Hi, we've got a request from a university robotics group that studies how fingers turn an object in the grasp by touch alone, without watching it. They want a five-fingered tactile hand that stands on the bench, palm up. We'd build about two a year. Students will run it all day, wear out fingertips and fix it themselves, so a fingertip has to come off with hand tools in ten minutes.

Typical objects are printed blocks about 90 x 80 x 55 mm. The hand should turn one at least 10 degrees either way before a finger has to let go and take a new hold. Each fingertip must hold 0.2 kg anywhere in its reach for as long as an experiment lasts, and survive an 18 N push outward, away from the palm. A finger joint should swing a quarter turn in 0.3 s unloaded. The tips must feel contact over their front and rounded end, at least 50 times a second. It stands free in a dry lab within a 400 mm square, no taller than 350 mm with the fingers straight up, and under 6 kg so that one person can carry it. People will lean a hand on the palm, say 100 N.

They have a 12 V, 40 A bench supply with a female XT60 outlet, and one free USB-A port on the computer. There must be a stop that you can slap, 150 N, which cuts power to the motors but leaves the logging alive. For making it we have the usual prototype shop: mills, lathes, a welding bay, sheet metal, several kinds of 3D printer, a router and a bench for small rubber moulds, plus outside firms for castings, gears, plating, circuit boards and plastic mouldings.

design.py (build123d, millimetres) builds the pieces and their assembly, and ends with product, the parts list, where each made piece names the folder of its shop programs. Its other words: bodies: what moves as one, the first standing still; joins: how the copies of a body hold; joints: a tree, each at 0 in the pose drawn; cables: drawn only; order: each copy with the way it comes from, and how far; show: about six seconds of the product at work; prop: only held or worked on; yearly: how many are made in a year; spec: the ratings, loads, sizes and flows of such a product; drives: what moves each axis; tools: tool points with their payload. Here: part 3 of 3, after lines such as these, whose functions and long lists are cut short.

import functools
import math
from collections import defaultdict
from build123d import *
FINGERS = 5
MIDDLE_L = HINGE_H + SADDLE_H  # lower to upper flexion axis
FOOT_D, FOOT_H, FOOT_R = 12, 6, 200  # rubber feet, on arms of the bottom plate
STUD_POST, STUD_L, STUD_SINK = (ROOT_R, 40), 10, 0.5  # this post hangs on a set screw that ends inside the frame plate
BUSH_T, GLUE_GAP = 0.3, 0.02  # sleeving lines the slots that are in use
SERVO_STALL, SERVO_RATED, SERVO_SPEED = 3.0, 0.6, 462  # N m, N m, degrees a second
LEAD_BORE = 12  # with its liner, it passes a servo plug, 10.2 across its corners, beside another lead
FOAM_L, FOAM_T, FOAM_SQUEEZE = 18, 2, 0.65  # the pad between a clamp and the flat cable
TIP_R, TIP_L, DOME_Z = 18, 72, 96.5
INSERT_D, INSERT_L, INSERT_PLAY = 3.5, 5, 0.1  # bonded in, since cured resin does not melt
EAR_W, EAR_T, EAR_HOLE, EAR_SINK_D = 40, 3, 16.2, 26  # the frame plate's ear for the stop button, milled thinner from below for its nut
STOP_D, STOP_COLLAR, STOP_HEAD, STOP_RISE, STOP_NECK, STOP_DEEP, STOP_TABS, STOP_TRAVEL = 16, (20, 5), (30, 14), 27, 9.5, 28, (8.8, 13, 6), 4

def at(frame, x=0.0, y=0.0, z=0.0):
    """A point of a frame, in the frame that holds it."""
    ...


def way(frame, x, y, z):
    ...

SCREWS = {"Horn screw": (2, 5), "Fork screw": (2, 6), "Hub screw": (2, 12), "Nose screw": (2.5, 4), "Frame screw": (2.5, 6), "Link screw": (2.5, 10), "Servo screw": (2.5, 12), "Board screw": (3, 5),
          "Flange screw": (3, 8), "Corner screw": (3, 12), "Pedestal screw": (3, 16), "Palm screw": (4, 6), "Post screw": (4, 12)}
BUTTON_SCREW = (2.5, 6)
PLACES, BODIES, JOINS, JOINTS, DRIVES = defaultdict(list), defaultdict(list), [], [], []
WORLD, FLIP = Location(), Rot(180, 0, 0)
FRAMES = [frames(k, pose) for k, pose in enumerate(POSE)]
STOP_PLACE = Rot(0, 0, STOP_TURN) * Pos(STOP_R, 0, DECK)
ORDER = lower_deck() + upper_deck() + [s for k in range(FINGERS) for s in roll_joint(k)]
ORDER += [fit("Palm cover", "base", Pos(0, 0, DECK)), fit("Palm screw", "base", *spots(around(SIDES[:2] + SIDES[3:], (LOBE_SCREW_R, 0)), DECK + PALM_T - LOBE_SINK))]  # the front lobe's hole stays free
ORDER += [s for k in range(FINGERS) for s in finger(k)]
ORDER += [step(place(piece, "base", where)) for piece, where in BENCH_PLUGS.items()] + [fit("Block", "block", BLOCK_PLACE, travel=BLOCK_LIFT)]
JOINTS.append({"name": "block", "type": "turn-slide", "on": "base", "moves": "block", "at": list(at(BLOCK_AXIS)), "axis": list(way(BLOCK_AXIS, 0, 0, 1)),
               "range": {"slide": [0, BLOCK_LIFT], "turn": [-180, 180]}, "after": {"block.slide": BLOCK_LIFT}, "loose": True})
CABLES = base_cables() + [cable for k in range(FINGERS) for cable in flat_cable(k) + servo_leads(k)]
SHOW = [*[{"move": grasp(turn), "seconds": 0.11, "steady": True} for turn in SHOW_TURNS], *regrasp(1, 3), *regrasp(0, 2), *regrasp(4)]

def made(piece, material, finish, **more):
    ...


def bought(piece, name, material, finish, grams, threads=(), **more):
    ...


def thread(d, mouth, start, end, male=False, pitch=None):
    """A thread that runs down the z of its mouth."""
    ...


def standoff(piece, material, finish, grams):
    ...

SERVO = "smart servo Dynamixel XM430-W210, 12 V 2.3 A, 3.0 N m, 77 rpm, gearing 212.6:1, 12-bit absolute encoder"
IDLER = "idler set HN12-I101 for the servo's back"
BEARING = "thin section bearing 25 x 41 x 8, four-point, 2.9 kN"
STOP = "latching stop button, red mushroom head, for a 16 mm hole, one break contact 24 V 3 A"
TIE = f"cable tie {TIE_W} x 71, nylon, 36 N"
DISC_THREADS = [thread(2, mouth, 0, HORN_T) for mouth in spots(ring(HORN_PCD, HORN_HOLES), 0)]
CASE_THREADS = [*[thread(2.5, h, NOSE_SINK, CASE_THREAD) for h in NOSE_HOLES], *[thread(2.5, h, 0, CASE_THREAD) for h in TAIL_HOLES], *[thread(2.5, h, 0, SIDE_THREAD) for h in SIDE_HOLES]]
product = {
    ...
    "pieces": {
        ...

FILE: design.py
        **made("Skeleton", "resin", "#6b6d70 plastic"), **made("Waveguide", "silicone", "clear"), **made("Skin", "silicone", "#0c0c0e plastic", inside="silver"),
        **made("Flex circuit", "PET", "#d9821e plastic", flexible=True),
        **made("Long strip", "FR4", "#b8741a plastic"), **made("Short strip", "FR4", "#b8741a plastic"), **made("Dome petal", "FR4", "#b8741a plastic"),
        **made("Dome crown", "FR4", "#b8741a plastic"), **made("Scanner board", "FR4", "#d9821e plastic"),
        **made("Finger board", "FR4", "green plastic"), **made("Power board", "FR4", "green plastic"),
        "Block": {"bought": "L-shaped test block", "material": "PLA", "finish": "#f1f0f8 plastic", "grams": 70, "prop": True},  # printed by the user
        **bought("Servo case", SERVO, "aluminium", "#161616 paint", 77, CASE_THREADS), **bought("Servo horn", SERVO, "aluminium", "#c9c4ae paint", 5, DISC_THREADS),
        **bought("Idler disc", IDLER, "aluminium", "aluminium", 2.5, DISC_THREADS), **bought("Idler cap", IDLER, "acetal", "black plastic", 0.5),
        **bought("Servo plug", "JST EHR-3 plug of a servo lead", "PA6", "black plastic", 0.3),
        **bought("Servo socket", "JST B3B-EH-A board socket, 3 ways", "PA6", "white plastic", 0.3),
        **bought("Power socket", "JST B2P-VH board socket, 2 ways, 10 A", "PA6", "white plastic", 0.7), **bought("Power plug", "JST VHR-2N plug, 2 ways, 10 A", "PA6", "white plastic", 0.8),
        **bought("Stop socket", "JST B2B-XH-A board socket, 2 ways, 3 A", "PA6", "white plastic", 0.3), **bought("Stop plug", "JST XHP-2 plug, 2 ways, 3 A", "PA6", "white plastic", 0.2),
        **bought("Supply inlet", "XT60PW board socket, 12 V 45 A", "PA6", "yellow plastic", 4),
        **bought("Bearing outer ring", BEARING, "bearing steel", "ground steel", 17.4), **bought("Bearing inner ring", BEARING, "bearing steel", "ground steel", 13.6),
        **bought("Bearing balls", BEARING, "steel balls in a brass cage", "brass", 4.5),

        **bought("USB hub", "USB 2.0 hub, 5 ports, 5 V, with flanges and a fixed lead", "ABS", "black plastic", 35),
        **bought("USB plug", "USB plug, USB-A, moulded on a 3 mm cable, 2 A", "PVC", "black plastic", 5),
        **bought("Module plug", "angled USB plug, micro-B, moulded on a 3 mm cable, 2 A", "PVC", "black plastic", 2.5),
        **bought("Controller module", "Raspberry Pi Pico microcontroller module, 5 V", "FR4", "green plastic", 3),
        **bought("Clamp pad", f"self-adhesive foam tape {FOAM_L} x {FOAM_T}, cut to length", "foam", "#d9d9d6 plastic", 0.02),
        **bought("Slot bush", f"PVC sleeving 11 x {BUSH_T}, cut to length", "PVC", "black plastic", 0.07),
        **bought("Supply plug", "XT60 female plug, 12 V 60 A, with lead cover", "PA6", "black plastic", 5),
        **bought("Bench plug", "XT60 male plug, 12 V 60 A, with lead cover", "PA6", "black plastic", 5),
        **bought("Hub liner", f"PVC sleeving {LEAD_BORE} outside x {BUSH_T}, cut to length", "PVC", "black plastic", 0.3),
        **bought("Guide tie", TIE, "PA6", "black plastic", 0.05, flexible=True), **bought("Post tie", TIE, "PA6", "black plastic", 0.07, flexible=True),
        **bought("Stop button body", STOP, "PA6", "black plastic", 5, [thread(STOP_D, WORLD, 0.5, STOP_NECK, male=True, pitch=1)]),
        **bought("Stop button head", STOP, "PA6", "red plastic", 6), **bought("Stop button contacts", STOP, "PA6", "grey plastic", 5),
        **bought("Stop button nut", STOP, "PA6", "grey plastic", 1.5, [thread(STOP_D, WORLD, EAR_T, EAR_T + 4, pitch=1)]),
        **standoff("Corner post", "aluminium", "aluminium", 2.5), **standoff("Inner post", "aluminium", "aluminium", 4), **standoff("Board standoff", "brass", "brass", 1.4),
        **bought("Spacer ring", "servo spacer ring 2.8 x 5 x 1", "PA6", "black plastic", 0.02),
        "Case screw": {"bought": "ISO7380 M{}x{}".format(*BUTTON_SCREW), "finish": "stainless steel"},
        "Post stud": {"bought": f"ISO4026 M4x{STUD_L}", "finish": "stainless steel"},
        "Link nut": {"bought": "ISO10511 M2.5", "finish": "blackened steel"},
        "Threaded insert": {"bought": f"INSERT M2.5x{INSERT_L}"},  # a knurled insert that is glued in, not melted in
        "Rubber foot": {"bought": f"FOOT {FOOT_D}x{FOOT_H}"},
        **{piece: {"bought": f"ISO4762 M{d}x{length}", "finish": "stainless steel"} for piece, (d, length) in SCREWS.items()},
    },
    "bodies": dict(BODIES),
    "joins": JOINS,
    "joints": JOINTS,
    "drives": DRIVES,
    "tools": [{"on": f"Skin-{k + 1}", "at": list(at(FRAMES[k][3], z=DOME_Z)), "payload_kg": 0.2} for k in range(FINGERS)],
    "cables": CABLES,
    "order": ORDER,
    "show": SHOW,
    "spec": {"grams": 5100, "volts": 12,
             "loads": [{"on": "Skin-3", "newtons": round(1000 * SERVO_STALL / (MIDDLE_L + DOME_Z)), "way": list(way(FRAMES[2][3], 1, 0, 0)), "at": list(at(FRAMES[2][3], -TIP_R, 0, DOME_Z))},
                       {"on": "Stop button body-1", "newtons": 150, "way": list(way(STOP_PLACE, 0, 0, -1)), "at": list(at(STOP_PLACE))}]},  # a finger at stall, and a slap on the stop button
}
